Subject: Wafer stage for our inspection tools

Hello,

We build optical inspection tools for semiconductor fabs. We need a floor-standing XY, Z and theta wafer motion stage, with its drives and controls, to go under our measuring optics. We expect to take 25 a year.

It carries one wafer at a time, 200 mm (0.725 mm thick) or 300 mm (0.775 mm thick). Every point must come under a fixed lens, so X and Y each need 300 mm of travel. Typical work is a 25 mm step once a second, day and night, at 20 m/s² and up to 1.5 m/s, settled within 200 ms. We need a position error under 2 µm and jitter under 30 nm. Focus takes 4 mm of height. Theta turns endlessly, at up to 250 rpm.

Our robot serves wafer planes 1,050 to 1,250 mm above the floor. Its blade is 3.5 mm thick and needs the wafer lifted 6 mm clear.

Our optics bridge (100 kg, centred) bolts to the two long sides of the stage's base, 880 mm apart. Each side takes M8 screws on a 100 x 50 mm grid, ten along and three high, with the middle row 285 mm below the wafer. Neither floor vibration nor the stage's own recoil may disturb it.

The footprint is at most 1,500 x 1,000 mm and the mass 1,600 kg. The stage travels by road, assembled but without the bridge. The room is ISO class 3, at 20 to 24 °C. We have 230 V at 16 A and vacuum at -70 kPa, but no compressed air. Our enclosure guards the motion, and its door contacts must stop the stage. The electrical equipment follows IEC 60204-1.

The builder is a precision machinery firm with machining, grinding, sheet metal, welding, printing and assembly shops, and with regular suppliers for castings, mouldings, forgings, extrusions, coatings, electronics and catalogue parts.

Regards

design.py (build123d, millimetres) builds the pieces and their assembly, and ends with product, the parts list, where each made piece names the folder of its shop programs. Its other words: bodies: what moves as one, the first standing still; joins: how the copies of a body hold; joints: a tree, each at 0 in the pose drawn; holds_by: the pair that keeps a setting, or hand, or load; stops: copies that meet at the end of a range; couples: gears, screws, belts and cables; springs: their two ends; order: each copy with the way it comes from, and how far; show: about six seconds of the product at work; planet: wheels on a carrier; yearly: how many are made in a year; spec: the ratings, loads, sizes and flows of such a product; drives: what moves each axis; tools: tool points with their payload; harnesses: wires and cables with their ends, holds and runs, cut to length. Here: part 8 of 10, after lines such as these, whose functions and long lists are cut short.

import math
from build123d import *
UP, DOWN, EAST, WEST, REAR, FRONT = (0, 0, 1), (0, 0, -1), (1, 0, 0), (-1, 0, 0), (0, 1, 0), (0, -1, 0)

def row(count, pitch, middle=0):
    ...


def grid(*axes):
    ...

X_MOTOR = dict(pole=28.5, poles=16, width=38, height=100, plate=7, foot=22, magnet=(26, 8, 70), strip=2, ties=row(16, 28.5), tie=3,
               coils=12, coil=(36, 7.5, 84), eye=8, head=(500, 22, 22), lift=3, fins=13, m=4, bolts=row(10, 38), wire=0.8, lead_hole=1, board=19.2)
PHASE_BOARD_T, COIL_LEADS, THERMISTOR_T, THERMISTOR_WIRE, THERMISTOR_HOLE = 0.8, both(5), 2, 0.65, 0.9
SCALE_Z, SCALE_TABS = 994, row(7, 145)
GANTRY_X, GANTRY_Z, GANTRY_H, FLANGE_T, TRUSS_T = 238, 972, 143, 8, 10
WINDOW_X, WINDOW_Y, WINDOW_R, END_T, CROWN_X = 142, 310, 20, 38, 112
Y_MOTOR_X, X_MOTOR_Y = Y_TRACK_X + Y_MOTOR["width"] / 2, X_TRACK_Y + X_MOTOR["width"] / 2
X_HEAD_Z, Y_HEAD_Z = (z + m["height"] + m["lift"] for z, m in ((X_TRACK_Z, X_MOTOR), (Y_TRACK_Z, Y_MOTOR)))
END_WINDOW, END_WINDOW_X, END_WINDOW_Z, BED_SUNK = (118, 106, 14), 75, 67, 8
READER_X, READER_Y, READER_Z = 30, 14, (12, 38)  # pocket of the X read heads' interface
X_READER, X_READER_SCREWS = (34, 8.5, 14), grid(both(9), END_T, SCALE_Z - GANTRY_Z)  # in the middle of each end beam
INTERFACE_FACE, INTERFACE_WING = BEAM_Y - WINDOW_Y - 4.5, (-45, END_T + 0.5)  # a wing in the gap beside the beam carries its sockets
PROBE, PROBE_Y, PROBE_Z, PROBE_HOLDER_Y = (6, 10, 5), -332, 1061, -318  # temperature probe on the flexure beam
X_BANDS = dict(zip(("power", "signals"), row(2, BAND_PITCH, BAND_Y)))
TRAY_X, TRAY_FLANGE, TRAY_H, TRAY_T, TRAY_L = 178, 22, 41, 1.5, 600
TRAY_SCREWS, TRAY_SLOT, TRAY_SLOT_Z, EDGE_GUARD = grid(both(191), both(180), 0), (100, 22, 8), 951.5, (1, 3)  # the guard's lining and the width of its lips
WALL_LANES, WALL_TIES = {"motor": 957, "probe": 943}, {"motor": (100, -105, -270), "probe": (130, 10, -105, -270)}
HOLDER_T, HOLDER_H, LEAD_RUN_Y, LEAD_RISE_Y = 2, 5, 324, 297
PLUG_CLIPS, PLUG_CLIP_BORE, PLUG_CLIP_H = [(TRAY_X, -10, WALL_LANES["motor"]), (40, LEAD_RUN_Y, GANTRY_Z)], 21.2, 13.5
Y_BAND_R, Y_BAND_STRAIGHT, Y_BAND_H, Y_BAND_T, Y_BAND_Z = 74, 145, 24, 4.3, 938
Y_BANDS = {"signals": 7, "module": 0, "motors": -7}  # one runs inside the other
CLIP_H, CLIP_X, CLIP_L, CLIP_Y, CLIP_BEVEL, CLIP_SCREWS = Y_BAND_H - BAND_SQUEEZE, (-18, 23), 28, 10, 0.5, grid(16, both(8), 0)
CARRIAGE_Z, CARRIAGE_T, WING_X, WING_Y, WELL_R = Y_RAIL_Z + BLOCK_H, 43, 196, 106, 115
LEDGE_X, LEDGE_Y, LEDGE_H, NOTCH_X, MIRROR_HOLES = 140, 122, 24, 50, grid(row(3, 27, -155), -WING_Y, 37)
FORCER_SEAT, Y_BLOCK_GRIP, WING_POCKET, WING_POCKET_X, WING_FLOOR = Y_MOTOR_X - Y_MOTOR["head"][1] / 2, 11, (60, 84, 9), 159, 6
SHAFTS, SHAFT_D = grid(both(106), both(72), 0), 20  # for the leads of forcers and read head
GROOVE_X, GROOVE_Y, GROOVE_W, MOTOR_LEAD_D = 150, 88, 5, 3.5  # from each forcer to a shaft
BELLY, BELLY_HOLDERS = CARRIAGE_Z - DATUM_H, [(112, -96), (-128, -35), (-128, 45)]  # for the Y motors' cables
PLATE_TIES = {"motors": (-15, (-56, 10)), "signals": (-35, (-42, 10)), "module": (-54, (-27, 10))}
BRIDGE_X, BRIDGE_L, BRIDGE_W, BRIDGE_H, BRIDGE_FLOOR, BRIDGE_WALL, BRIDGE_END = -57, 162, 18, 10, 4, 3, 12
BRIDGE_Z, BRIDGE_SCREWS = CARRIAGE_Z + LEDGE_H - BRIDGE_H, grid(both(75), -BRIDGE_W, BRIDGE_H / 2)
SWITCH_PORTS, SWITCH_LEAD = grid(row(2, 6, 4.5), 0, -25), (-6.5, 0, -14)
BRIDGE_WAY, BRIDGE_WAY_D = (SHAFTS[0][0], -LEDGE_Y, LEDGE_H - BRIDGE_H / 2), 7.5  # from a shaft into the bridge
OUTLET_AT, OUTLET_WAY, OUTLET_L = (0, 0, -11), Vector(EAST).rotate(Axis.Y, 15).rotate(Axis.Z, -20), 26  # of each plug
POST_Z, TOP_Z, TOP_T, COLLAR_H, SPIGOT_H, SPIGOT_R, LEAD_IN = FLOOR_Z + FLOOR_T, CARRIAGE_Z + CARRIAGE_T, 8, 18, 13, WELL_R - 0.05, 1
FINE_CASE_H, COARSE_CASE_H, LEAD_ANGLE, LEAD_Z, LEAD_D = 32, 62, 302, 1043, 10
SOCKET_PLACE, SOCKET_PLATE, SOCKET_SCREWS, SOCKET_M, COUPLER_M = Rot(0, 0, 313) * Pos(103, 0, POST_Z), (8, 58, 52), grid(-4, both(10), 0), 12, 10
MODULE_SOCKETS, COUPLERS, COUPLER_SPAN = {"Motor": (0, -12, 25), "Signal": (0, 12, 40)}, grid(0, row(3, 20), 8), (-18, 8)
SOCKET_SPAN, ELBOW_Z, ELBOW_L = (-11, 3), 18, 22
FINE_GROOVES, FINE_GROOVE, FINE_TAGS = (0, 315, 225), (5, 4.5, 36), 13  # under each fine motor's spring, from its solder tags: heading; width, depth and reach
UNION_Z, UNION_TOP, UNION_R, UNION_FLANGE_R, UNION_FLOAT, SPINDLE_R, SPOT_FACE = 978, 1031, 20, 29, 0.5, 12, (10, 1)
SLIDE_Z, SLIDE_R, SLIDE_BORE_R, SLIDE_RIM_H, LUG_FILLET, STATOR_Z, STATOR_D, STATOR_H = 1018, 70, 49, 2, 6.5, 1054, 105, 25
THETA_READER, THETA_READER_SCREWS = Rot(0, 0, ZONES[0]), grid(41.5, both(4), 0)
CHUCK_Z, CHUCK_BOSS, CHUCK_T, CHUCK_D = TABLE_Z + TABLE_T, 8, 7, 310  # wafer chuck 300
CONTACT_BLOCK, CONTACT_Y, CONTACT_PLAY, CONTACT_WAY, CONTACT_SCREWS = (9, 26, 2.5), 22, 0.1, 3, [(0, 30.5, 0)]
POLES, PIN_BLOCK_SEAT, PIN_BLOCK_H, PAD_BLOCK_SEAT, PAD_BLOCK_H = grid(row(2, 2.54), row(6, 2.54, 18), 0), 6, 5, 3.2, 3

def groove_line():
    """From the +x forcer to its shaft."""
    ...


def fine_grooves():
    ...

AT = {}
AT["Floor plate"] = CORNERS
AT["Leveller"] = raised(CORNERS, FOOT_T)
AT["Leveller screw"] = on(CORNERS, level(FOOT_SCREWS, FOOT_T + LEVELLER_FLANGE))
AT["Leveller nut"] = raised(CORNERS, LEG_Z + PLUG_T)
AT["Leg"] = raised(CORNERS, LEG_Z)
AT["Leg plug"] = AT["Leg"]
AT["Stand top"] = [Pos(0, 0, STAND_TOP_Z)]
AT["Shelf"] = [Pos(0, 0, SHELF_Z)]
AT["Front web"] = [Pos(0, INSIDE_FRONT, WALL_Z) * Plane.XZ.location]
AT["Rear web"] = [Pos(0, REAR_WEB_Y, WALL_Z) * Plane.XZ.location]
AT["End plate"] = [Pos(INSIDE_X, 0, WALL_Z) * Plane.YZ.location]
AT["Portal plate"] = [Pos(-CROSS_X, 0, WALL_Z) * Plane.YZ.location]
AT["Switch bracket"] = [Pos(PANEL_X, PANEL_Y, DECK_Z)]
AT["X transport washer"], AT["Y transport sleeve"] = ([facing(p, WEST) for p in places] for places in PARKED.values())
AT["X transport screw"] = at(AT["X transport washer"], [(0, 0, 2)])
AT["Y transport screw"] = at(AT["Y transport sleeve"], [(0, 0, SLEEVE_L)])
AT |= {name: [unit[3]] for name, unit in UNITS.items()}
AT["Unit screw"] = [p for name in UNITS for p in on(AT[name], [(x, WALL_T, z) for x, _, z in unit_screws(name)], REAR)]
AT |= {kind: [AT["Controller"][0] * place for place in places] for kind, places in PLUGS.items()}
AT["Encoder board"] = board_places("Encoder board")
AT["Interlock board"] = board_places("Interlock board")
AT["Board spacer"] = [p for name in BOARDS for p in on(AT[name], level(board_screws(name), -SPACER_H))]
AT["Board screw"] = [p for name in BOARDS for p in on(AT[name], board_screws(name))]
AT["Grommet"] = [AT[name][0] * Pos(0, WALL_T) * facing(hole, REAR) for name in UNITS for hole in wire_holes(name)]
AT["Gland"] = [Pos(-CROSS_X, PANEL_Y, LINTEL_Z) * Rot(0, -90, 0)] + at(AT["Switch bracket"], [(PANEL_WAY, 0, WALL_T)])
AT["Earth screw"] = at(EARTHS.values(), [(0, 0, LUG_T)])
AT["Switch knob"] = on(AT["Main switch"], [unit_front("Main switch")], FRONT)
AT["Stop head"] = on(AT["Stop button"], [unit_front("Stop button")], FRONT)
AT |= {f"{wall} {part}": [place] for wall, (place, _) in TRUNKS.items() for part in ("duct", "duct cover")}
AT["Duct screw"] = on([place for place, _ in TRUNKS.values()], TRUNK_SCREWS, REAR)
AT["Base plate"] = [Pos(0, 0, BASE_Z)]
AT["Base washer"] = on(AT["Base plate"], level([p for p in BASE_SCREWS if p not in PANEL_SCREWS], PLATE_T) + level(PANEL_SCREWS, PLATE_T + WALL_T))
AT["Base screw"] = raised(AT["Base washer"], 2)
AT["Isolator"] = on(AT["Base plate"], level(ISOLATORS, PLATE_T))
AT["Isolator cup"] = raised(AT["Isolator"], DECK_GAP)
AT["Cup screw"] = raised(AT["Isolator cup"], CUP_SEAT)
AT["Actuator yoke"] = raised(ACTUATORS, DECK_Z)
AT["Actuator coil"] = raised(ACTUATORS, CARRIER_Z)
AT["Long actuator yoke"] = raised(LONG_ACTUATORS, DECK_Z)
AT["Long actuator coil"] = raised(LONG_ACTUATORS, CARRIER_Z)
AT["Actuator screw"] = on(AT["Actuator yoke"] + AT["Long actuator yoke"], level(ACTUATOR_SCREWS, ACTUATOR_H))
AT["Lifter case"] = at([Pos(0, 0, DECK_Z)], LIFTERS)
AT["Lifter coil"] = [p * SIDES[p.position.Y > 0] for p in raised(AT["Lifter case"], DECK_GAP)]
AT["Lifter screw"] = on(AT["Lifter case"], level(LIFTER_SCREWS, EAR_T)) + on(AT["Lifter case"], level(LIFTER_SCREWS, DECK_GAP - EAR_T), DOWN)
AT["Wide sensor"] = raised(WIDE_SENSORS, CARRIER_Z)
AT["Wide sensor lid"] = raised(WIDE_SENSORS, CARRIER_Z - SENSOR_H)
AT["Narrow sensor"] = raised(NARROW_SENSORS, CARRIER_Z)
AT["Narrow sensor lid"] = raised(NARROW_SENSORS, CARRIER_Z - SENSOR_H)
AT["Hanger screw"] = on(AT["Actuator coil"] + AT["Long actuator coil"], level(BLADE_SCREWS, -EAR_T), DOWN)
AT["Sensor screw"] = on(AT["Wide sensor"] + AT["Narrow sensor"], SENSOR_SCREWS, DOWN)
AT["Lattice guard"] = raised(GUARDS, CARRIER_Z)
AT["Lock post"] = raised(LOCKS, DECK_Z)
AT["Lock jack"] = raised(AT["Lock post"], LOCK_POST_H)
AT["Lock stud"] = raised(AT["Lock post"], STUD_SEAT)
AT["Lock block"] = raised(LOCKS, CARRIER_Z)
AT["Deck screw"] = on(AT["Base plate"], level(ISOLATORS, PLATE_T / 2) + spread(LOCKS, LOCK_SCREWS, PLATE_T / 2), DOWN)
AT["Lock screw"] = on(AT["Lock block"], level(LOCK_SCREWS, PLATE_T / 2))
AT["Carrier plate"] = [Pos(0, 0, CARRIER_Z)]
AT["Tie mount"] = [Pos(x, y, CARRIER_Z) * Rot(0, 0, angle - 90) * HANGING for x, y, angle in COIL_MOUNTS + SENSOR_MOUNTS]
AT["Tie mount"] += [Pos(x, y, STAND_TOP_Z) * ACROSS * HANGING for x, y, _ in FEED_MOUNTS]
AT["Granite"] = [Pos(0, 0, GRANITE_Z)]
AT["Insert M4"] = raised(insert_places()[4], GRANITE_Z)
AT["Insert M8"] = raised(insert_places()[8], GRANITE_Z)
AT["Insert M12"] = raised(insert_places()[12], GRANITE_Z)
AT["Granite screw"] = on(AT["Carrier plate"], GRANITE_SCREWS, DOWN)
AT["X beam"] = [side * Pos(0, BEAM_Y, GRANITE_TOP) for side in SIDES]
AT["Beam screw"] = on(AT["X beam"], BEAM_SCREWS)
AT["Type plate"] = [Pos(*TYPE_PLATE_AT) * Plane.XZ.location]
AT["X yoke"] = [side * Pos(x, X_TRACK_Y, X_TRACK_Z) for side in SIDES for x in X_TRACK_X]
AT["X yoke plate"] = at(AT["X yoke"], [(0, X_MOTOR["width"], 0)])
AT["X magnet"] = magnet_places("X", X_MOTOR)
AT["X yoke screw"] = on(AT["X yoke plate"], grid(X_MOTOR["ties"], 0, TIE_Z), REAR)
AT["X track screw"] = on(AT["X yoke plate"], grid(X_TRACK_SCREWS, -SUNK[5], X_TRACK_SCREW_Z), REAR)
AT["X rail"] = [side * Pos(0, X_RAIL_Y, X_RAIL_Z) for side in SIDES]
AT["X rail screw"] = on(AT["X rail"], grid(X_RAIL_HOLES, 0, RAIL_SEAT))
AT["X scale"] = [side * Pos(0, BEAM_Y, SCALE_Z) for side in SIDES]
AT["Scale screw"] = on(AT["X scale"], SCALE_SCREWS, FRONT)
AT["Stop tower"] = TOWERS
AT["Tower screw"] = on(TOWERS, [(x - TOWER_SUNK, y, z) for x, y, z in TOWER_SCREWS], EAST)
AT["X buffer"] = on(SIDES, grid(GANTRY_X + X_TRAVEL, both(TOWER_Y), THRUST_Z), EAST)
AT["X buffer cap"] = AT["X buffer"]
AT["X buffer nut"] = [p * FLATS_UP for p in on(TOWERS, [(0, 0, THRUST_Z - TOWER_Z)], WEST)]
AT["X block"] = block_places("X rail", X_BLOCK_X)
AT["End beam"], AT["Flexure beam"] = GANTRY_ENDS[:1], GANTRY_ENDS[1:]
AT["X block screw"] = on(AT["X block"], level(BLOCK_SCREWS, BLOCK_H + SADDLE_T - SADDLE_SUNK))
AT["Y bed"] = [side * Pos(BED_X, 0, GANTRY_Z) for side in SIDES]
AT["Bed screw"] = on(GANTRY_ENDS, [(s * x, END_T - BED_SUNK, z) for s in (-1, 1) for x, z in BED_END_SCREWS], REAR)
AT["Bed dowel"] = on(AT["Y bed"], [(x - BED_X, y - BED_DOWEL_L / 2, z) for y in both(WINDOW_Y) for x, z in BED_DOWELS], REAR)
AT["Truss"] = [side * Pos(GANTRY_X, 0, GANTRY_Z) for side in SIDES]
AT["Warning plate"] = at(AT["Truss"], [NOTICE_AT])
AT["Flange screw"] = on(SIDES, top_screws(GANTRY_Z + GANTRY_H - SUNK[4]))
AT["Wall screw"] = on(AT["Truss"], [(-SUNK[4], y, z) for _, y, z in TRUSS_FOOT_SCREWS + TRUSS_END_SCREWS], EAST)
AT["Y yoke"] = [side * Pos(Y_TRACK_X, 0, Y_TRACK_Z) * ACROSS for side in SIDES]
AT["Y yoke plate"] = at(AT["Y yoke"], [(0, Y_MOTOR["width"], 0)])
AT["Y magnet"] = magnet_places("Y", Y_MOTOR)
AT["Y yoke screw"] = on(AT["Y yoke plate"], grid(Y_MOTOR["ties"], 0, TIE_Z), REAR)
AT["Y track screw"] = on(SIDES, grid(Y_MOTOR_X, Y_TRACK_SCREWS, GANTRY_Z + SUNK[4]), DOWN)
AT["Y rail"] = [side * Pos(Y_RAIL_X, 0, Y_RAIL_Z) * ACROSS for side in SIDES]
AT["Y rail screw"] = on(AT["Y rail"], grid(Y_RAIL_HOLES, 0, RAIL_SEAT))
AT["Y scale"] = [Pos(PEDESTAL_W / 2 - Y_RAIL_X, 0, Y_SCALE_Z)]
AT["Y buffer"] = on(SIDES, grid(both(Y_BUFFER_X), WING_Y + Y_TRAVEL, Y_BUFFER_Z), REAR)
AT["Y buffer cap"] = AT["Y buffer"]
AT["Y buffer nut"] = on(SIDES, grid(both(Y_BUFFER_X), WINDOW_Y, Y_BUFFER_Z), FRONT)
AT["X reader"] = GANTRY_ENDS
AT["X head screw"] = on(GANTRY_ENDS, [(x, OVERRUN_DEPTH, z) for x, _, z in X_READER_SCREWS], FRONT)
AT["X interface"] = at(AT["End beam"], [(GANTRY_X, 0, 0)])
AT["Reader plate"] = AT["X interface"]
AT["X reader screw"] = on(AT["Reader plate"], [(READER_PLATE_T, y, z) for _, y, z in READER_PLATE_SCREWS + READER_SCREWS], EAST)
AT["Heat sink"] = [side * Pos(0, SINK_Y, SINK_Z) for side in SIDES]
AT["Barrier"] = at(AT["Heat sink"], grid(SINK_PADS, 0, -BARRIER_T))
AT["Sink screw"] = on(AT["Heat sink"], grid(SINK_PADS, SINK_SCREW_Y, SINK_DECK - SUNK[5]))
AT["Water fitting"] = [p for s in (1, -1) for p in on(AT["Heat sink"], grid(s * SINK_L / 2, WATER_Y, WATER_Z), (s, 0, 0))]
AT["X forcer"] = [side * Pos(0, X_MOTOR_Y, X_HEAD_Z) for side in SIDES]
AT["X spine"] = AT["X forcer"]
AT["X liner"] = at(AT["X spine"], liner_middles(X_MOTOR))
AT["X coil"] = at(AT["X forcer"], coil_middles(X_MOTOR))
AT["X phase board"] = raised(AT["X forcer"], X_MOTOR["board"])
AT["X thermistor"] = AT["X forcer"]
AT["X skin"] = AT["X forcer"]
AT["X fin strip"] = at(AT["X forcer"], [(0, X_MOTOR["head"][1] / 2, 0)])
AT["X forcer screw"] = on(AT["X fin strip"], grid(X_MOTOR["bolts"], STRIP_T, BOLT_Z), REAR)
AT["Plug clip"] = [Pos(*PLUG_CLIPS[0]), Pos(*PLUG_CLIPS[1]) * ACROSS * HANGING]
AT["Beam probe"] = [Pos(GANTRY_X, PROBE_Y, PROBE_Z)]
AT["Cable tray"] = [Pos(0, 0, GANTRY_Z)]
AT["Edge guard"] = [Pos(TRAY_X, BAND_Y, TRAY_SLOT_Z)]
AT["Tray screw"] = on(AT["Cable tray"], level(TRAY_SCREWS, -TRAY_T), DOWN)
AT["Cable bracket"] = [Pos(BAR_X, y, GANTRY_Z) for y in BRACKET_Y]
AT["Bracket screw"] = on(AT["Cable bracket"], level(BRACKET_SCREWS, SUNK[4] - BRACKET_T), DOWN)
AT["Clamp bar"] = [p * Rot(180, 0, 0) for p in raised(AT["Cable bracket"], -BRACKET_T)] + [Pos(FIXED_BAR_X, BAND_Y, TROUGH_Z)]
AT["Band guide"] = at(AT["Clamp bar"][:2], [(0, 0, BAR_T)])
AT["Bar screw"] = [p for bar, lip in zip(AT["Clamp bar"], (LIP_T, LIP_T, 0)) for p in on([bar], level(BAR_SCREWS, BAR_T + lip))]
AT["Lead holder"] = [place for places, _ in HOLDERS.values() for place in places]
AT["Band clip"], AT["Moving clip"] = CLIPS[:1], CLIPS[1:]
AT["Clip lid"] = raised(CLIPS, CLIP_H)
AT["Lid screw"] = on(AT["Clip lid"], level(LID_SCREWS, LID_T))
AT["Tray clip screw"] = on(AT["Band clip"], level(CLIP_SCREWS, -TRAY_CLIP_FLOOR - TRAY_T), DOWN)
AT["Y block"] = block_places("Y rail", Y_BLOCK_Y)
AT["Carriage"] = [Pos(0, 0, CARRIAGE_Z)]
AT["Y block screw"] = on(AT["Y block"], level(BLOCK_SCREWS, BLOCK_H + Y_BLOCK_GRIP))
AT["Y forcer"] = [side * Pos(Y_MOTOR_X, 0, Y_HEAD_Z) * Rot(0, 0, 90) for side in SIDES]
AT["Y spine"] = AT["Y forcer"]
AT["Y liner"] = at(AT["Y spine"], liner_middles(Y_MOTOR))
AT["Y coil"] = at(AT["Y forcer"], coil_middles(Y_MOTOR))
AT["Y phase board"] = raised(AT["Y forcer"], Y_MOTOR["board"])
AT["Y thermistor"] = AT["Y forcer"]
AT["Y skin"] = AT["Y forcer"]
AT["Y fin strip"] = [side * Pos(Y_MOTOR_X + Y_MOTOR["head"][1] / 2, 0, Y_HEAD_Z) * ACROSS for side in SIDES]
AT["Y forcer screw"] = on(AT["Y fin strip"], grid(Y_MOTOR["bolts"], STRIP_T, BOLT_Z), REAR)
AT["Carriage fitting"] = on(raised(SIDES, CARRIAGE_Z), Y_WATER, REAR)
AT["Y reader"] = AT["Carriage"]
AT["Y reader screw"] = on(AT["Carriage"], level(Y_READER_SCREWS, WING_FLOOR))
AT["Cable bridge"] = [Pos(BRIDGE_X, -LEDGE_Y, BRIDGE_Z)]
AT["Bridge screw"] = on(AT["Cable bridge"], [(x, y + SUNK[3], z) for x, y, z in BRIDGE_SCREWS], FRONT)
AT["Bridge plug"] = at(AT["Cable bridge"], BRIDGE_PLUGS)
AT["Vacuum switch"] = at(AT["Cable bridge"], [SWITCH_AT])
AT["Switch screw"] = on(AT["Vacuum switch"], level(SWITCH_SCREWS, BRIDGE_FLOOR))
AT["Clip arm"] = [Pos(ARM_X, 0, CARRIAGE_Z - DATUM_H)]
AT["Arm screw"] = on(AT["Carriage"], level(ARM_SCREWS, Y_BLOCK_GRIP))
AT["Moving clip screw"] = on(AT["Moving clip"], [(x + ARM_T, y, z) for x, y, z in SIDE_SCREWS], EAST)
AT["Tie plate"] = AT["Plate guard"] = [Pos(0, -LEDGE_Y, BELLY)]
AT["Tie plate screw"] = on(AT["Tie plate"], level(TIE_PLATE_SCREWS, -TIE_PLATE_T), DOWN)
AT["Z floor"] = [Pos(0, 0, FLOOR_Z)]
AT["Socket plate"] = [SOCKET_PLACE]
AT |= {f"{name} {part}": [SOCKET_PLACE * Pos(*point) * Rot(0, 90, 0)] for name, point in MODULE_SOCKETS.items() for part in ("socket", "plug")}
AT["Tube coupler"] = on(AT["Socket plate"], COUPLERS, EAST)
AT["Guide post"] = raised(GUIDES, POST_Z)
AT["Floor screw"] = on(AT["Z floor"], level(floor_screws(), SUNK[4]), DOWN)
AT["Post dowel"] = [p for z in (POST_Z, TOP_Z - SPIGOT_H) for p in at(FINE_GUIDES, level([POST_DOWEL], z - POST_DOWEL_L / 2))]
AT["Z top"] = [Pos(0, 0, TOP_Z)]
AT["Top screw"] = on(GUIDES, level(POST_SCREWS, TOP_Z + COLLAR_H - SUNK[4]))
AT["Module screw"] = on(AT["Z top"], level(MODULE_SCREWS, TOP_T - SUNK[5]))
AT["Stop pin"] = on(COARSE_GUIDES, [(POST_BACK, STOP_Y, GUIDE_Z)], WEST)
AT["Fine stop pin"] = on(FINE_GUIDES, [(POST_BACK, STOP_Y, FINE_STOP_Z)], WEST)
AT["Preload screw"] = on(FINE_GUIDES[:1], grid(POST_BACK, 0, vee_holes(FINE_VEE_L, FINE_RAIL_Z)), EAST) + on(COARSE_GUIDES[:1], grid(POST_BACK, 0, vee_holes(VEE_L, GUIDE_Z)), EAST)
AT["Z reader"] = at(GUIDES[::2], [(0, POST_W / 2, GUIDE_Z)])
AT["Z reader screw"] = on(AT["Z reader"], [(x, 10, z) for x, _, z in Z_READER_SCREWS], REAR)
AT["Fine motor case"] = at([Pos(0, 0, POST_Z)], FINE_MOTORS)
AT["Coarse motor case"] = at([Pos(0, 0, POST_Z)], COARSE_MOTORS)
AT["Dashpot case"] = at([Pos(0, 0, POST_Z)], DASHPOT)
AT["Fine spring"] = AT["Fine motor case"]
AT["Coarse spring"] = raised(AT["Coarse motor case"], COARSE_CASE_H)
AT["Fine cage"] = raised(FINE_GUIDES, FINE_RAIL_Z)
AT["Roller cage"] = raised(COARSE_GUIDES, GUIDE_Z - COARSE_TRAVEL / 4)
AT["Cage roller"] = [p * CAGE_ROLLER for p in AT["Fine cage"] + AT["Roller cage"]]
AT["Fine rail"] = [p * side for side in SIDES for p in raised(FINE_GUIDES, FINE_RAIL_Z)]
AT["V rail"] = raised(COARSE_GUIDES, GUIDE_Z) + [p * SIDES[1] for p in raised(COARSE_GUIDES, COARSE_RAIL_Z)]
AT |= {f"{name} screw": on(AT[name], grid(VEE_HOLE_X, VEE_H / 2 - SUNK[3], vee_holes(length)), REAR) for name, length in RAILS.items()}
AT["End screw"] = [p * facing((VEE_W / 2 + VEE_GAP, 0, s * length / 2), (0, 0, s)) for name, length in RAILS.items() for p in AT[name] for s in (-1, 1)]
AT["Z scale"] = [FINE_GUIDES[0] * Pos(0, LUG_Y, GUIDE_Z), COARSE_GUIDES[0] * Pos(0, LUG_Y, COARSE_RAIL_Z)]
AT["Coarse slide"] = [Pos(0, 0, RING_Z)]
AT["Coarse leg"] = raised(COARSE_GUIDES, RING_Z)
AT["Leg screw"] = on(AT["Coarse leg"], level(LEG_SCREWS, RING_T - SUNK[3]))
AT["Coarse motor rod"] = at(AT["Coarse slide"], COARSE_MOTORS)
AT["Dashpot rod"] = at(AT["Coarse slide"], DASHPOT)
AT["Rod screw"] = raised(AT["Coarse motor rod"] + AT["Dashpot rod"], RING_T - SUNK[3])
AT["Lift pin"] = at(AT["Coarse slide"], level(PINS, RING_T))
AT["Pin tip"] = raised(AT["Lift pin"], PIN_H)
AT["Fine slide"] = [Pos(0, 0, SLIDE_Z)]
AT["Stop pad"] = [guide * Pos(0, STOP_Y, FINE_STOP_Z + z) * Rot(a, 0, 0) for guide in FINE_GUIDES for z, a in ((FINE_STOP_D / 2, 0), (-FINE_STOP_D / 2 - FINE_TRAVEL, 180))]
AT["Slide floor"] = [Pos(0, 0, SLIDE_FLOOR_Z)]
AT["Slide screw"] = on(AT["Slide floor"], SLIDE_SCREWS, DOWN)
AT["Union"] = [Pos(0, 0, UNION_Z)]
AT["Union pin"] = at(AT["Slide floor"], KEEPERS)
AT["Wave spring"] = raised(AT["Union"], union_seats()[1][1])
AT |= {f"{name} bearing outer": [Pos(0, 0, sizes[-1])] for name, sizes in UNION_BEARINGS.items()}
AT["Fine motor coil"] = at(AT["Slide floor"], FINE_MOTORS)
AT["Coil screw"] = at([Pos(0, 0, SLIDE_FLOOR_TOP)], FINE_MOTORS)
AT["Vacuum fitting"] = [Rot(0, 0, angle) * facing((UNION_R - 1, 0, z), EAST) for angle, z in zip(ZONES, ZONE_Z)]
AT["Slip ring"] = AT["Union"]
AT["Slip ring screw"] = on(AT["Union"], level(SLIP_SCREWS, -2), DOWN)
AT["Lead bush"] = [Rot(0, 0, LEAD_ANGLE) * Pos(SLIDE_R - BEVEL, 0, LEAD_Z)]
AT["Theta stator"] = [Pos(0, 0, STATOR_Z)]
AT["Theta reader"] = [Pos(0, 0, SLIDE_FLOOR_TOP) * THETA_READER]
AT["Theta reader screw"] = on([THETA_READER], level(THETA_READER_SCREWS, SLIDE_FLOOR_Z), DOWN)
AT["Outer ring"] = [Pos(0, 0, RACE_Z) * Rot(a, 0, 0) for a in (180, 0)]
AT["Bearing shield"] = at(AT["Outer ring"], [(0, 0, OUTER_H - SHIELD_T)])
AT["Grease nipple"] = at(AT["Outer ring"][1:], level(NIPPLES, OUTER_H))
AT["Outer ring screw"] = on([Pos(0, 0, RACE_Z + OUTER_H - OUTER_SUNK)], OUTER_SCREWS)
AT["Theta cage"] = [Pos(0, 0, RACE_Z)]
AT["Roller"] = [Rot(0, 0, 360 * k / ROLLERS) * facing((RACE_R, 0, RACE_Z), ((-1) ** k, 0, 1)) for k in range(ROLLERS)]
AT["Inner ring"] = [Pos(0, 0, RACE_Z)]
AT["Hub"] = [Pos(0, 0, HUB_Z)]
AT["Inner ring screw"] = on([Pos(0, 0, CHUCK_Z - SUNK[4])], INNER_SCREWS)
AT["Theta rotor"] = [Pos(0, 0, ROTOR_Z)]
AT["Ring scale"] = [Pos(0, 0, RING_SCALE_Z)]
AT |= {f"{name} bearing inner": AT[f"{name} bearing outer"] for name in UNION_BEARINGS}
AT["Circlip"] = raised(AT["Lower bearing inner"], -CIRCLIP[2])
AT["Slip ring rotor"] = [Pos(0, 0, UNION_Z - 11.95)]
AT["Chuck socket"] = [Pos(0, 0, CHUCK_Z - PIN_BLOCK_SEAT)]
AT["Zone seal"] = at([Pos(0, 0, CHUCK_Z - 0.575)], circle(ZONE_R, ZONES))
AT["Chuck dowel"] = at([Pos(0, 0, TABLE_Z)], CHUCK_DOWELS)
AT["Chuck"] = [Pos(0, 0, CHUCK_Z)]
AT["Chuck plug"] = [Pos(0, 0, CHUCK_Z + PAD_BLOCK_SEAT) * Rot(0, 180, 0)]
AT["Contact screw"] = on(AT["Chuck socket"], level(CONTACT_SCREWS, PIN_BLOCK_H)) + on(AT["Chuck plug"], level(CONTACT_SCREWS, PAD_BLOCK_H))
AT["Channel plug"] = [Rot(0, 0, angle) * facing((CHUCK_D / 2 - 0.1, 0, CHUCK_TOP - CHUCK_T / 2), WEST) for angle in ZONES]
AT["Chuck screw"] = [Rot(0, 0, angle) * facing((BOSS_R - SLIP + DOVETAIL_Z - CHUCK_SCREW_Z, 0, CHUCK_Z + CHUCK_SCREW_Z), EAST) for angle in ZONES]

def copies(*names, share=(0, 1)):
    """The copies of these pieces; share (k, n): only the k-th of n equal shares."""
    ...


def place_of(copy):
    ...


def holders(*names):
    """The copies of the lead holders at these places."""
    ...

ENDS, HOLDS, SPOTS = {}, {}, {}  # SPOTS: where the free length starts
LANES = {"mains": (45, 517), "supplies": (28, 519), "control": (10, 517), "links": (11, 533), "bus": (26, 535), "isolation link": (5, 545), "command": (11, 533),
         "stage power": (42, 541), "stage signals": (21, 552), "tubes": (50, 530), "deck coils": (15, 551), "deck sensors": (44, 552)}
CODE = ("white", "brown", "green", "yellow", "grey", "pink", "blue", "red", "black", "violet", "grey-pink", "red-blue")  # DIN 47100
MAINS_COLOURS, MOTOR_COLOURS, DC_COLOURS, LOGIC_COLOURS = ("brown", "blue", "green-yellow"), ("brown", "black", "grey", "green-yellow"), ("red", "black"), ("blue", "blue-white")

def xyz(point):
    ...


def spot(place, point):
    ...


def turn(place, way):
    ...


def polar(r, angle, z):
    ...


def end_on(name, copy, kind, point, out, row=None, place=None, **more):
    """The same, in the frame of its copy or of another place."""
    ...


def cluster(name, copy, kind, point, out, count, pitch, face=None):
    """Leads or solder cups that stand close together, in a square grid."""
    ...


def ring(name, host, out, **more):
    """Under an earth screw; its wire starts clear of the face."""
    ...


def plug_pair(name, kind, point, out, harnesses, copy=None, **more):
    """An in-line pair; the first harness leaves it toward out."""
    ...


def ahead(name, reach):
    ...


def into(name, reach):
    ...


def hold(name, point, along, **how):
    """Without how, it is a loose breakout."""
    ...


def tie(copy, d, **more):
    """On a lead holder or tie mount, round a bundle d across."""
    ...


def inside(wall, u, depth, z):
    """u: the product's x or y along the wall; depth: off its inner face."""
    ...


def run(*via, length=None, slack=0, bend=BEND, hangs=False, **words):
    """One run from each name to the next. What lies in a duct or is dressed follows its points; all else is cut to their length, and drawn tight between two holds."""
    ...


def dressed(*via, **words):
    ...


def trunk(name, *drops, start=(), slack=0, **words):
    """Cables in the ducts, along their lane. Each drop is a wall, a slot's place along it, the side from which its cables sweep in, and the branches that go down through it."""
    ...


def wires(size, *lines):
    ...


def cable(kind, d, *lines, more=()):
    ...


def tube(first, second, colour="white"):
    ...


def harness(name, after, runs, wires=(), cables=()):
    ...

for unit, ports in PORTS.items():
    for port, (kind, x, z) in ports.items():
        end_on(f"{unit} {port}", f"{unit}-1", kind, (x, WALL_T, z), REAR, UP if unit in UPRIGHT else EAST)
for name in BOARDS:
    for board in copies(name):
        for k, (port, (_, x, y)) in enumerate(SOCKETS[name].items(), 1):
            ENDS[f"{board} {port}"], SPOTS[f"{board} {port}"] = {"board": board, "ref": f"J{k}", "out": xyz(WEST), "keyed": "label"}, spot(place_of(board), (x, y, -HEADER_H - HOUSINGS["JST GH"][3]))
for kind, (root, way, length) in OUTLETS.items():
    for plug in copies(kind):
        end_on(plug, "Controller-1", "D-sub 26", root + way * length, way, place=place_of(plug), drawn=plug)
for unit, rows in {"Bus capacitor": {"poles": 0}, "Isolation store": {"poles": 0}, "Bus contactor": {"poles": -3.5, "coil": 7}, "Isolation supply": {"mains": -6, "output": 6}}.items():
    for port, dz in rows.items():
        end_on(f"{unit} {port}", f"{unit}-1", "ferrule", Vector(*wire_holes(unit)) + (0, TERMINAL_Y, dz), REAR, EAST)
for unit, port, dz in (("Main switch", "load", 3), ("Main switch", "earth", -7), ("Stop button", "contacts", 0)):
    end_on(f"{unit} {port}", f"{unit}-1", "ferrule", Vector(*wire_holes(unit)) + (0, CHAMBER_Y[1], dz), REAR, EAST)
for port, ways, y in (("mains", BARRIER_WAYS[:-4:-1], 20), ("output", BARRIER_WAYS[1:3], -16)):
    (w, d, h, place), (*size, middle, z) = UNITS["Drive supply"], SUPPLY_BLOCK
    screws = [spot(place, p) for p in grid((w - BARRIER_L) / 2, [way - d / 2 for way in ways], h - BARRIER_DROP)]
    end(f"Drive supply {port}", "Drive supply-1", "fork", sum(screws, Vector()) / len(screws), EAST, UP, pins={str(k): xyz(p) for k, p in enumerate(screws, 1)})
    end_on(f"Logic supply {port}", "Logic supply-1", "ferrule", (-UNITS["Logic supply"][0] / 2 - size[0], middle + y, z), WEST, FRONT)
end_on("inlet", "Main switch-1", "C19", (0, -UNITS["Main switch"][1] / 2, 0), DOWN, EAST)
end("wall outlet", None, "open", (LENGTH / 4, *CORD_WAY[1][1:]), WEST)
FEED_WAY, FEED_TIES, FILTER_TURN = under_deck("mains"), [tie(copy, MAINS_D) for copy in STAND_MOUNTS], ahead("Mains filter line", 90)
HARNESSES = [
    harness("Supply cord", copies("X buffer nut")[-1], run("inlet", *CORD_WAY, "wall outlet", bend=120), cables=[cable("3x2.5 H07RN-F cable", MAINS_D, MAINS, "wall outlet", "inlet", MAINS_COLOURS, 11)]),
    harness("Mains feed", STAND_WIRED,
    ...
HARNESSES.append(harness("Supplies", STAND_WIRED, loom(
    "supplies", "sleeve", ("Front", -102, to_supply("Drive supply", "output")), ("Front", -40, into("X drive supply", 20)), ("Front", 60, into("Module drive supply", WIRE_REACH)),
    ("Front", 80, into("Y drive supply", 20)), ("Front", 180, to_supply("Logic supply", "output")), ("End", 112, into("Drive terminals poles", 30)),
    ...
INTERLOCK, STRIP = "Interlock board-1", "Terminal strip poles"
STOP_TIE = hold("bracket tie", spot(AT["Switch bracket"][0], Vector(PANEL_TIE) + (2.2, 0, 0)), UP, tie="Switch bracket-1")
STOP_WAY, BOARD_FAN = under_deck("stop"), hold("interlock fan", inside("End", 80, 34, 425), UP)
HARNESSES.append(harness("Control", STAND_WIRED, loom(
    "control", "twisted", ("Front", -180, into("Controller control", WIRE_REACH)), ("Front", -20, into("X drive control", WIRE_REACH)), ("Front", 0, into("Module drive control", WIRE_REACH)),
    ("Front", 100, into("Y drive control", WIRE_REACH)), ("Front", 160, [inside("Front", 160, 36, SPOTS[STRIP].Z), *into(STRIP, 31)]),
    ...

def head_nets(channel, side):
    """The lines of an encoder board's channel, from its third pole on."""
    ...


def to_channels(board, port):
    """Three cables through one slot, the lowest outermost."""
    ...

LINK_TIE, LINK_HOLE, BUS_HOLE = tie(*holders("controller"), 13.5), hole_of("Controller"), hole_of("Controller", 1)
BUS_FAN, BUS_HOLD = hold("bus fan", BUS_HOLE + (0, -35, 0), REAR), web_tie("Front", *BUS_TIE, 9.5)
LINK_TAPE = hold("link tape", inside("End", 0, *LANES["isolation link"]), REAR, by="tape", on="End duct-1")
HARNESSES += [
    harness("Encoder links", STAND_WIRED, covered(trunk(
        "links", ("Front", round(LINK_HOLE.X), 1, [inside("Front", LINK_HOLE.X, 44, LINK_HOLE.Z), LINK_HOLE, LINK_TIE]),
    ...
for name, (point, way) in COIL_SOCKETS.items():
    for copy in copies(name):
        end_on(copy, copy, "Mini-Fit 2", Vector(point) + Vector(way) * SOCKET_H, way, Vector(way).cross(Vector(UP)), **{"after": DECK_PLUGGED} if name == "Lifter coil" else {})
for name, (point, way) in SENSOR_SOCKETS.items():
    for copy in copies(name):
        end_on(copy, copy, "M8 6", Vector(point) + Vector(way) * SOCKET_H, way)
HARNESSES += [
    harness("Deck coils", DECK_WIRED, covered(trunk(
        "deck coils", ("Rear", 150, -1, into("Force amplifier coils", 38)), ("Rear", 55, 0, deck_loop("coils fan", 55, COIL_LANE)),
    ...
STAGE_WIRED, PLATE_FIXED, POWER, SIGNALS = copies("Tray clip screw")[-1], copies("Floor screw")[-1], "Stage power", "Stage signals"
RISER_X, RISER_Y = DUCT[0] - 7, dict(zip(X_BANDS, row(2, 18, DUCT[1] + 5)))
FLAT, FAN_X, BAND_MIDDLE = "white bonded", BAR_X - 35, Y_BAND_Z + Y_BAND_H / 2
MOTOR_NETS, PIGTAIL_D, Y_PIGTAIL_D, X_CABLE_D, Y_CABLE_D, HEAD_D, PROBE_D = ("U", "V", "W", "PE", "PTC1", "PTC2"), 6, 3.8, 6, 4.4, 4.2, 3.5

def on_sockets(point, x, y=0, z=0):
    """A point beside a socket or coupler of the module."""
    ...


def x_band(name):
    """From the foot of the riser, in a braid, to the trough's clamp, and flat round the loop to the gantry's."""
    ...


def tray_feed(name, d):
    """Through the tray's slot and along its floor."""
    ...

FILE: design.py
def y_band(name, source):
    """On edge: round into the tray's clip, through the rolling loop, and out of the carriage's clip."""
    r, z, start = Y_BAND_R + Y_BANDS[name], BAND_MIDDLE, SPOTS[f"{source} tray fan"]
    fixed, moving = (hold(f"{name} {part} clip", (s * r, CLIP_Y, z), REAR, by=clip, row=xyz(UP)) for part, clip, s in (("fixed", "Band clip-1", 1), ("moving", "Moving clip-1", -1)))
    back, apex = start.Y - (start.X - r) / 2 - 2, Y_BAND_STRAIGHT + r
    return (run(f"{source} tray fan", (start.X, back, z), (r, back, z), fixed, cover=FLAT, bend=r) + run(fixed, (r, apex, z), (-r, apex, z), moving, cover=FLAT, bend=r)
            + run(moving, hold(f"{name} carriage fan", (-r, CLIP_Y - 55, z), REAR, row=xyz(UP)), cover=FLAT))


def plate_run(name, d, swing):
    """From a band's end round the tie plate's edge, and along its front."""
    z, places = PLATE_TIES[name]
    ties = [hold(f"{name} plate tie {k}", (x, -LEDGE_Y - d / 2, BELLY + z), EAST, tie="Tie plate-1") for k, x in enumerate(places, 1)]
    return (run(f"{name} carriage fan", (swing, 12 - LEDGE_Y, BAND_MIDDLE + 5), (swing, -LEDGE_Y - d / 2 - 1, BELLY + z - 4), ties[0], cover="white braid", bend=32)
            + run(*ties, cover="white braid"))


def wall_ties(lane, d):
    return [hold(f"{lane} wall tie {k}", (TRAY_X + d / 2, y, WALL_LANES[lane]), REAR, tie="Cable tray-1") for k, y in enumerate(WALL_TIES[lane], 1)]


def motor_cable(size, d, motor, source, amps):
    """The thermistors' pair lies under the same screen, which ends on the earth poles."""
    return cable(f"white 4x{size}+2x0.25 screened PTFE flex cable", d, [f"{motor} {net}" if net != "PE" else net for net in MOTOR_NETS], source, f"{motor} plug",
                 (*MOTOR_COLOURS, "white 0.25 mm2", "blue 0.25 mm2"), (amps, amps, amps, 0, 0.001, 0.001))


def head_cable(kind, d, board, channel, peer, limits=True):
    return cable(f"white {kind} screened twisted pair flex cable", d, ["+5V", "GND", *head_nets(channel, "IN")[:8 if limits else 6]], f"Encoder board-{board} head {channel}", peer,
                 ("white 0.14 mm2", "brown 0.14 mm2", *CODE[2:]), (0.2, 0.2, *[0.01] * 8))


def earth_cable(size, d, name):
    return cable(f"white 1x{size} flex cable", d, ["PE"], f"{name} feed earth", f"{name} earth", ["green-yellow"], 0)


for motor, clip, out in (("front X", "Plug clip-1", REAR), ("rear X", "Plug clip-2", EAST)):
    plug_pair(motor, "M17 6", spot(place_of(clip), (PLUG_CLIP_H, 0, 0)), out, (POWER, f"{motor} lead"), clip)
EAST_TIE, WEST_TIE, WEST_LEAD_TIE = (tie(copy, d) for copy, d in zip(holders("belly"), (Y_PIGTAIL_D, Y_CABLE_D, Y_PIGTAIL_D)))
for motor, point, out in (("east Y", (85, 6 - LEDGE_Y, SPOTS[WEST_TIE].Z), WEST), ("west Y", SPOTS[WEST_TIE] + (0, 40, 0), FRONT)):
    plug_pair(motor, "Micro-Fit 2x3", point, out, (POWER, f"{motor} lead"), body="carriage")
MOTOR_TIES, PROBE_TIES, FLANGE_TIE = wall_ties("motor", X_CABLE_D), wall_ties("probe", PROBE_D), tie(*holders("tray"), X_CABLE_D)
plug_pair("probe", "M8 4", (TRAY_X + 6, -175, WALL_LANES["probe"]), REAR, (SIGNALS, "Probe lead"), "Cable tray-1")
for name, poles_ in zip(MODULE_SOCKETS, (8, 40)):
    end_on(f"{name} plug", f"{name} socket-1", f"push-pull {poles_}", (0, -ELBOW_L, ELBOW_Z), FRONT, drawn=f"{name} plug-1", after=f"{name} plug-1")
for name, plug in zip(("switch", "Y head"), copies("Bridge plug")):
    end_on(f"{name} plug", "Cable bridge-1", "M8 12", Vector(OUTLET_AT) + OUTLET_WAY * OUTLET_L, OUTLET_WAY, place=place_of(plug), drawn=plug)
ZONE_COUPLERS = dict(zip(("middle", "outer", "inner"), copies("Tube coupler")))
for zone, coupler in ZONE_COUPLERS.items():
    end_on(f"{zone} coupler", coupler, "fitting", (0, 0, COUPLER_SPAN[1]), UP, after=copies("Module screw")[-1])
    end_on(f"{zone} coupler back", coupler, "fitting", (0, 0, COUPLER_SPAN[0]), DOWN, after=PLATE_FIXED)
for name, port in zip(("switch inlet", "switch outlet"), SWITCH_PORTS):
    end_on(name, "Vacuum switch-1", "fitting", port, DOWN)
INTERFACE_Y = (INTERFACE_WING[1] + INTERFACE_FACE) / 2
for side, x, z in zip(("front", "rear"), row(2, 20, INTERFACE_WING[0] / 2), row(2, 12, sum(READER_Z) / 2)[::-1]):
    end_on(f"{side} head output", "X interface-1", "JST GH 10", (x, INTERFACE_Y, READER_Z[0] + 1), DOWN, EAST)
    end_on(f"{side} head input", "X interface-1", "JST SH 10", (INTERFACE_WING[0], INTERFACE_Y, z), WEST, UP)

MODULE_MOTORS, SLIP_RING = ("U", "V", "W", "PE", "fine +", "fine -", "coarse +", "coarse -"), [f"chuck {k}{pole}" for k in range(1, 7) for pole in "ab"]
PROBE_NETS, MODULE_HEADS = ("probe I+", "probe U+", "probe U-", "probe I-"), ("fine", "coarse", "theta")


def to_coupler(name):
    """An arc that leaves the tie plate's line and ends straight in the coupler."""
    mouth, line, turned_by = ahead(name, 4), -LEDGE_Y - 5, SOCKET_PLACE.orientation.Z % 180
    r = (mouth.Y - line) / (1 - math.cos(math.radians(turned_by)))
    middle = mouth - polar(r, turned_by - 90, 0)
    return [*[middle + polar(r, angle - 90, 0) for angle in row(4, turned_by / 3, turned_by / 2)], name]


HARNESSES += [
    harness(POWER, STAGE_WIRED, x_band("power") + tray_feed("power", 14.4) + y_band("module", "power") + y_band("motors", "power")
            + run("power foot", (RISER_X, RISER_Y["power"], LANES["stage power"][1]), hold("power braid end", inside("Rear", 250, *LANES["stage power"]), EAST), cover="white braid", hangs=True)
            + trunk("stage power", ("End", -100, 1, [inside("End", -104, 30, 400), *into(ring("carriage feed", "End plate-1", REAR), 20)]), ("Front", 121, 1, into("Y drive motor 2", 34)),
                    ("Front", 62, 1, into("Y drive motor 1", 38)), ("Front", 26, 1, into("Module drive motors", 34)), ("Front", -18, 1, into("X drive motor 2", 54)),
                    ("Front", -60, 1, into("X drive motor 1", 58)), start=["power braid end"], slack=4)
            + trunk("tubes", *[("Rear", x, 1, into(f"Vacuum manifold {zone} zone", 24)) for zone, x in zip(("inner", "middle", "outer"), (20, 0, -20))],
                    start=["power foot", (RISER_X, RISER_Y["power"], LANES["tubes"][1])], bend=22)
            + run("power fan", (TRAY_X + 2, X_BANDS["power"] - 1, TRAY_SLOT_Z), MOTOR_TIES[0], bend=30, slack=1) + run(MOTOR_TIES[0], "front X plug", slack=0.2)
            + run("power fan", (SPOTS[FLANGE_TIE].X - 4, X_BANDS["power"], 956), SPOTS[FLANGE_TIE] - (0, 40, 0), FLANGE_TIE, bend=30)
            + run(FLANGE_TIE, (SPOTS[FLANGE_TIE].X + 2, LEAD_RUN_Y + 2, SPOTS[FLANGE_TIE].Z - 2), "rear X plug", bend=40)
            + plate_run("motors", 7.8, -94) + plate_run("module", 11, -76)
            + run("motors plate tie 2", "east Y plug", slack=0.5)
            + run("motors plate tie 2", (36, -LEDGE_Y - 2, 1029), *into(ring("carriage", "Carriage-1", polar(1, 210, 0)), 12), bend=20)
            + run("motors carriage fan", (-72, -95, BAND_MIDDLE), (-128, -95, SPOTS[WEST_TIE].Z), WEST_TIE, "west Y plug", bend=60)
            + run("motors carriage fan", (-80, SPOTS["switch inlet"].Y, BAND_MIDDLE + 5), *into("switch inlet", 30), bend=40)
            + run("switch outlet", (*tuple(SPOTS["switch outlet"])[:2], SPOTS["module plate tie 1"].Z), "module plate tie 1", bend=30)
            + run("module plate tie 2", *into("Motor plug", 21), bend=30)
            + [stretch for zone in ZONE_COUPLERS for stretch in run("module plate tie 2", *to_coupler(f"{zone} coupler"), bend=40)],
            cables=[motor_cable(1.5, X_CABLE_D, motor, f"X drive motor {k}", 9.6) for k, motor in enumerate(("front X", "rear X"), 1)]
            + [motor_cable(0.5, Y_CABLE_D, motor, f"Y drive motor {k}", 3.6) for k, motor in enumerate(("east Y", "west Y"), 1)]
            + [cable("white 4x0.5 screened PTFE flex cable", 4.3, MODULE_MOTORS[:4], "Module drive motors", "Motor plug", MOTOR_COLOURS, 4),
               cable("white 4x0.34 screened PTFE flex cable", 3.8, MODULE_MOTORS[4:], ("Module drive motors", 5), ("Motor plug", 5), CODE, (1.5, 1.5, 0.8, 0.8)),
               earth_cable(2.5, 3.2, "carriage"), tube("Vacuum manifold inner zone", "switch inlet"), tube("switch outlet", "inner coupler"),
               *[tube(f"Vacuum manifold {zone} zone", f"{zone} coupler") for zone in ("middle", "outer")]]),
    harness(SIGNALS, STAGE_WIRED, x_band("signals") + tray_feed("signals", 12) + y_band("signals", "signals")
            + trunk("stage signals", ("End", 80, 1, into(f"{INTERLOCK} switch", 46)), ("End", 0, 1, *to_channels("Encoder board-2", "head")), ("End", -90, 1, *to_channels("Encoder board-1", "head")),
                    ("End", -120, 1, [inside("End", -120, 20, 400), *into(ring("gantry feed", "End plate-1", REAR), 24)]), ("Front", -160, 1, into("Controller slip ring", 30), into("Controller probe", 44)),
                    start=["signals foot", (RISER_X, RISER_Y["signals"], LANES["stage signals"][1] - 10)], slack=4)
            + run("signals fan", (204, X_BANDS["signals"] - 10, 940), (208, 165, 940), *into(ring("gantry", "Y bed-1", REAR), 22), bend=22)
            + run("signals fan", (182, X_BANDS["signals"], 944), (182, X_BANDS["power"], 941), PROBE_TIES[0], bend=25, slack=1) + run(*PROBE_TIES[:3]) + run(PROBE_TIES[2], "probe plug", slack=0.1)
            + [stretch for side in ("front", "rear") for stretch in run("signals fan", (SPOTS[f"{side} head output"].X - 8, 275, 946), *into(f"{side} head output", 36), bend=30)]
            + plate_run("signals", 12, -88) + run("signals plate tie 2", *into("Signal plug", 42), cover="white braid", bend=40)
            + run("signals plate tie 2", (35, -128, 1002), (66, -130, 986), *into("Y head plug", 76), bend=26, slack=4) + run("signals plate tie 1", (-12, -138, 1006), *into("switch plug", 26), bend=20),
            cables=[head_cable("10x0.14", 5.3, 1, k, f"{side} head output") for k, side in enumerate(("front", "rear"), 1)] + [head_cable("10x0.08", HEAD_D, 1, 3, "Y head plug")]
            + [head_cable("8x0.08", HEAD_D, 2, k + 1, ("Signal plug", 8 * k + 1), False) for k in range(3)]
            + [cable("white 12x0.08 screened twisted pair flex cable", 4.4, SLIP_RING, "Controller slip ring", ("Signal plug", 25), CODE, 0.5),
               cable("white 4x0.14 screened flex cable", PROBE_D, PROBE_NETS, "Controller probe", "probe plug", CODE, 0.001), earth_cable(6, 5.8, "gantry"),
               # On the poles that the read head leaves free, so that a swap of the bridge's two plugs does no harm
               cable("white 3x0.14 flex cable", 2.8, ("+24V", "VACUUM"), f"{INTERLOCK} switch", ("switch plug", 11), ("brown", "black"), 0.03, more=[["GND", "3", "2", "blue", 0.03]])]),
]


def forcer_lead(motor, copy, point, out, size, amps, after, *via):
    """Soldered to the phase board and the spine, and potted with them: PTFE wires in an earthed braid."""
    name = cluster(f"{motor} forcer", copy, "solder", point, out, 6, 1.2)
    nets = [f"{motor} {net}" if net != "PE" else net for net in MOTOR_NETS]
    return harness(f"{motor} lead", after, dressed(name, *via, f"{motor} socket", cover="white braid"),
                   wires(f"{size} PTFE", nets[:4], name, f"{motor} socket", MOTOR_COLOURS, amps) + wires("AWG26 PTFE", nets[4:], (name, 5), (f"{motor} socket", 5), ("white", "blue"), 0.001))


def x_lead(motor, s, *under):
    """Round the sink's end, through the two holders, and down the truss."""
    beam, sink = (tie(copy, PIGTAIL_D) for copy in holders(f"{motor.split()[0]} motor"))
    z, (x, _, top), (u, _, _) = X_HEAD_Z + X_MOTOR["board"] + PHASE_BOARD_T / 2, SPOTS[beam], SPOTS[sink]
    return forcer_lead(motor, f"X phase board-{(3 + s) // 2}", (s * X_MOTOR["head"][0] / 2, -s * X_MOTOR_Y, z), (s, 0, 0), "1.5 mm2", 9.6, copies("Beam probe")[0],
                       (u + s * 10, -s * X_MOTOR_Y, z), (u, -s * 378, z), sink, (u, -s * 351, z), (x, -s * 338, top), beam, (x, -s * LEAD_RISE_Y, top), *under)


def y_lead(motor, s, holder, *more):
    """Along its groove, down the shaft, and under the carriage's belly."""
    z, (start, bend, shaft) = CARRIAGE_Z + CARRIAGE_T - GROOVE_W / 2, [(s * x, s * y) for x, y in groove_line()]
    x, y, low = SPOTS[holder]
    return forcer_lead(motor, f"Y phase board-{(3 - s) // 2}", (s * FORCER_SEAT, start[1], z), (-s, 0, 0), "AWG22", 3.6, holders("belly")[-1],
                       (*bend, z), (*shaft, z), (*shaft, low), *[(x, shaft[1], low)] * (s < 0), holder, *more)


RISE_X = GANTRY_X + HOLDER_H + PIGTAIL_D / 2
HARNESSES += [
    x_lead("front X", 1, (RISE_X, -LEAD_RISE_Y, 1010), (RISE_X, -LEAD_RUN_Y, 985), *grid((RISE_X, TRAY_X + PIGTAIL_D / 2), -LEAD_RUN_Y, WALL_LANES["motor"]),
           *MOTOR_TIES[:0:-1]),
    x_lead("rear X", -1, (-RISE_X, LEAD_RISE_Y, 955), (-190, LEAD_RUN_Y, 955), (-150, LEAD_RUN_Y, 964), tie(*holders("beam"), PIGTAIL_D)),
    y_lead("east Y", 1, EAST_TIE, (SPOTS[EAST_TIE].X, *tuple(SPOTS["east Y socket"])[1:])), y_lead("west Y", -1, WEST_LEAD_TIE),
]

PROBE_TIE = tie(*holders("probe"), 2.6)
PROBE_X = SPOTS[PROBE_TIE].X
cluster("probe", "Beam probe-1", "lead", (PROBE_X - 1.5, PROBE_Y + PROBE[1] / 2, PROBE_Z), REAR, 4, 0.8)
HEAD_Y, HEAD_LEAD_D = WINDOW_Y + END_T + 1.6, 3.2

for side, reader, s in (("rear", "X reader-1", 1), ("front", "X reader-2", -1)):
    cluster(f"{side} head", reader, "lead", (X_READER[0] / 2, s * (HEAD_Y + 1), SCALE_Z), EAST, 10, 0.6)
HEAD_TAPES = {"front": hold("front sill tape", (85, -WINDOW_Y - END_T / 2, GANTRY_Z + END_WINDOW_Z - END_WINDOW[1] / 2 + HEAD_LEAD_D / 2), EAST, by="tape", on="Flexure beam-1")}
HEAD_TAPES |= {side: hold(f"{side} beam tape", (148, HEAD_Y, SPOTS[f"{head} head input"].Z), EAST, by="tape", on="End beam-1") for side, head in (("crossed", "front"), ("rear", "rear"))}
BED_TIES = [tie(copy, HEAD_LEAD_D) for copy in holders("bed")]
BED_LANE = SPOTS[BED_TIES[0]].X
FRONT_HEAD_RUNS = (run("front head", HEAD_TAPES["front"], slack=1) + run(HEAD_TAPES["front"], (120, *tuple(SPOTS[HEAD_TAPES["front"]])[1:]), (BED_LANE, -280, SCALE_Z), *BED_TIES, (BED_LANE, 265, SCALE_Z),
                       *grid(112, (300, HEAD_Y), SPOTS[HEAD_TAPES["crossed"]].Z), HEAD_TAPES["crossed"], bend=22) + run(HEAD_TAPES["crossed"], "front head input", slack=0.2))
HARNESSES += [
    harness("Probe lead", "Beam probe-1", dressed("probe", PROBE_TIE, *[(PROBE_X, y, z) for y, z in ((-304, PROBE_Z), (-304, 1014), (-331, 988), (-331, WALL_LANES["probe"]))],
                                                  (TRAY_X + PROBE_D / 2, -331, WALL_LANES["probe"]), PROBE_TIES[3], *into("probe socket", 20), cover="white braid"),
            wires("AWG28 PTFE", PROBE_NETS, "probe", "probe socket", ("red", "red", "white", "white"), 0.001)),
    *[harness(f"{side.capitalize()} head lead", copies("X reader screw")[-1], runs,
              cables=[cable("10x0.05 screened cable", HEAD_LEAD_D, ["+5V", "GND", *head_nets(k, "IN")], f"{side} head", f"{side} head input", CODE, (0.1, 0.1, *[0.01] * 8))])
      for k, (side, runs) in enumerate((("front", FRONT_HEAD_RUNS), ("rear", run("rear head", HEAD_TAPES["rear"], "rear head input", slack=0.1))), 1)],
]

# Carriage: the Y head's and the vacuum switch's leads rise through a shaft into the bridge, and are soldered to its sockets
CHANNEL_Z, CHANNEL_Y, (SHAFT_X, SHAFT_Y, _) = BRIDGE_Z + BRIDGE_FLOOR + 4, -LEDGE_Y - 3, SHAFTS[0]
for name, plug in zip(("switch", "Y head"), copies("Bridge plug")):
    cluster(f"{name} cups", plug, "solder", spot(place_of(plug), (0, 0, BRIDGE_FLOOR)), Vector(-1, 0, 0.4).normalized(), 12, 1.3, UP)
cluster("Y head", "Y reader-1", "lead", (-150, -17, 1016), FRONT, 10, 0.8)
cluster("switch", "Vacuum switch-1", "lead", spot(AT["Vacuum switch"][0], SWITCH_LEAD), DOWN, 3, 1)


def to_bridge(name, aside):
    """Up the shaft, through the bore and along the channel."""
    x, y = SHAFT_X + aside, CHANNEL_Y + aside
    return [(x, SHAFT_Y, BELLY + 8), *grid(x, (SHAFT_Y, y - 2), CARRIAGE_Z + BRIDGE_WAY[2] + 1), (SHAFT_X + 14, y - 2, CHANNEL_Z), (ahead(f"{name} cups", 22).X, y - 2, CHANNEL_Z), *into(f"{name} cups", 8)]


HARNESSES += [
    harness("Y head lead", holders("belly")[-1],
            dressed("Y head", (-150, -28, 1016), (-140, -56, 1016), (-134, SHAFT_Y, BELLY - 1.8), hold("Y head tape", (-123, SHAFT_Y, BELLY - 1.8), EAST, by="tape", on="Carriage-1"),
                    (SHAFT_X + 1, SHAFT_Y, BELLY - 1.8), *to_bridge("Y head", 1), cover="braid"),
            wires("AWG28 PTFE", ["+5V", "GND", *head_nets(3, "IN")], "Y head", "Y head cups", CODE, (0.2, 0.2, *[0.01] * 8))),
    harness("Switch lead", holders("belly")[-1],
            dressed("switch", ahead("switch", 9), (-101, -114, BELLY - 1), hold("switch tape", (-101, -98, BELLY - 1), REAR, by="tape", on="Carriage-1"), (SHAFT_X, SHAFT_Y - 3, BELLY - 2), *to_bridge("switch", -2), cover="twisted"),
            wires("AWG26 PTFE", ("+24V", "VACUUM"), "switch", ("switch cups", 11), ("brown", "black"), 0.03) + wires("AWG26 PTFE", ["GND"], ("switch", 3), ("switch cups", 2), ["blue"], 0.03)),
]

# Module: fine PTFE wires, soldered to the backs of its sockets and tied with PEEK ties; the signals run in earthed braids. What rides on the fine slide has a loop for its travel
MODULE_WIRED, ON_FLOOR, INWARD = copies("Slip ring screw")[-1], POST_Z + 1.6, turn(SOCKET_PLACE, WEST)
cluster("Motor cups", "Motor socket-1", "solder", on_sockets(MODULE_SOCKETS["Motor"], SOCKET_SPAN[0]), INWARD, 8, 2.6)
for name, count, (_, y, z) in zip(("Z heads", "slip ring", "theta head"), (16, 12, 8), ((0, 2.2, -1), (0, -2.4, -2), (0, -1.6, 2.8))):  # each lead has a group of the signal socket's poles
    cluster(f"{name} cups", "Signal socket-1", "solder", on_sockets(MODULE_SOCKETS["Signal"], SOCKET_SPAN[0], y, z), INWARD, count, 1.1)
for case, groove in zip(copies("Fine motor case"), fine_grooves()):
    end_on(case, case, "solder", (FINE_TAGS, 0, POST_Z - FINE_GROOVE[1] / 2), EAST, REAR, place=groove, after=case)
for case, way in zip(copies("Coarse motor case"), (FRONT, EAST)):
    end_on(case, case, "solder", Vector(way) * 15 + (0, 0, 6), way, UP)
cluster("theta stator", "Theta stator-1", "lead", polar(43, LEAD_ANGLE, STATOR_Z), DOWN, 4, 1.4)
cluster("theta head", "Theta reader-1", "lead", spot(AT["Theta reader"][0], (42, -7.5, 14)), turn(THETA_READER, FRONT), 8, 0.7)
for name, reader in zip(MODULE_HEADS, copies("Z reader")):
    cluster(f"{name} head", reader, "lead", spot(place_of(reader), (-3, 5, -9)), DOWN, 8, 0.7)
cluster("slip ring", "Slip ring-1", "lead", spot(AT["Slip ring"][0], (0, 0, -20)), DOWN, 12, 0.8)
cluster("slip ring rotor", "Slip ring rotor-1", "lead", (0, 0, UNION_Z + 9), UP, 12, 0.6)
cluster("chuck cups", "Chuck socket-1", "solder", (0, CONTACT_Y - CONTACT_BLOCK[1] / 2, CHUCK_Z - PIN_BLOCK_SEAT / 2), FRONT, 12, 0.6)
for zone, fitting in zip(("inner", "middle", "outer"), copies("Vacuum fitting")):
    end_on(f"{zone} union", fitting, "fitting", (0, 0, 14), UP)
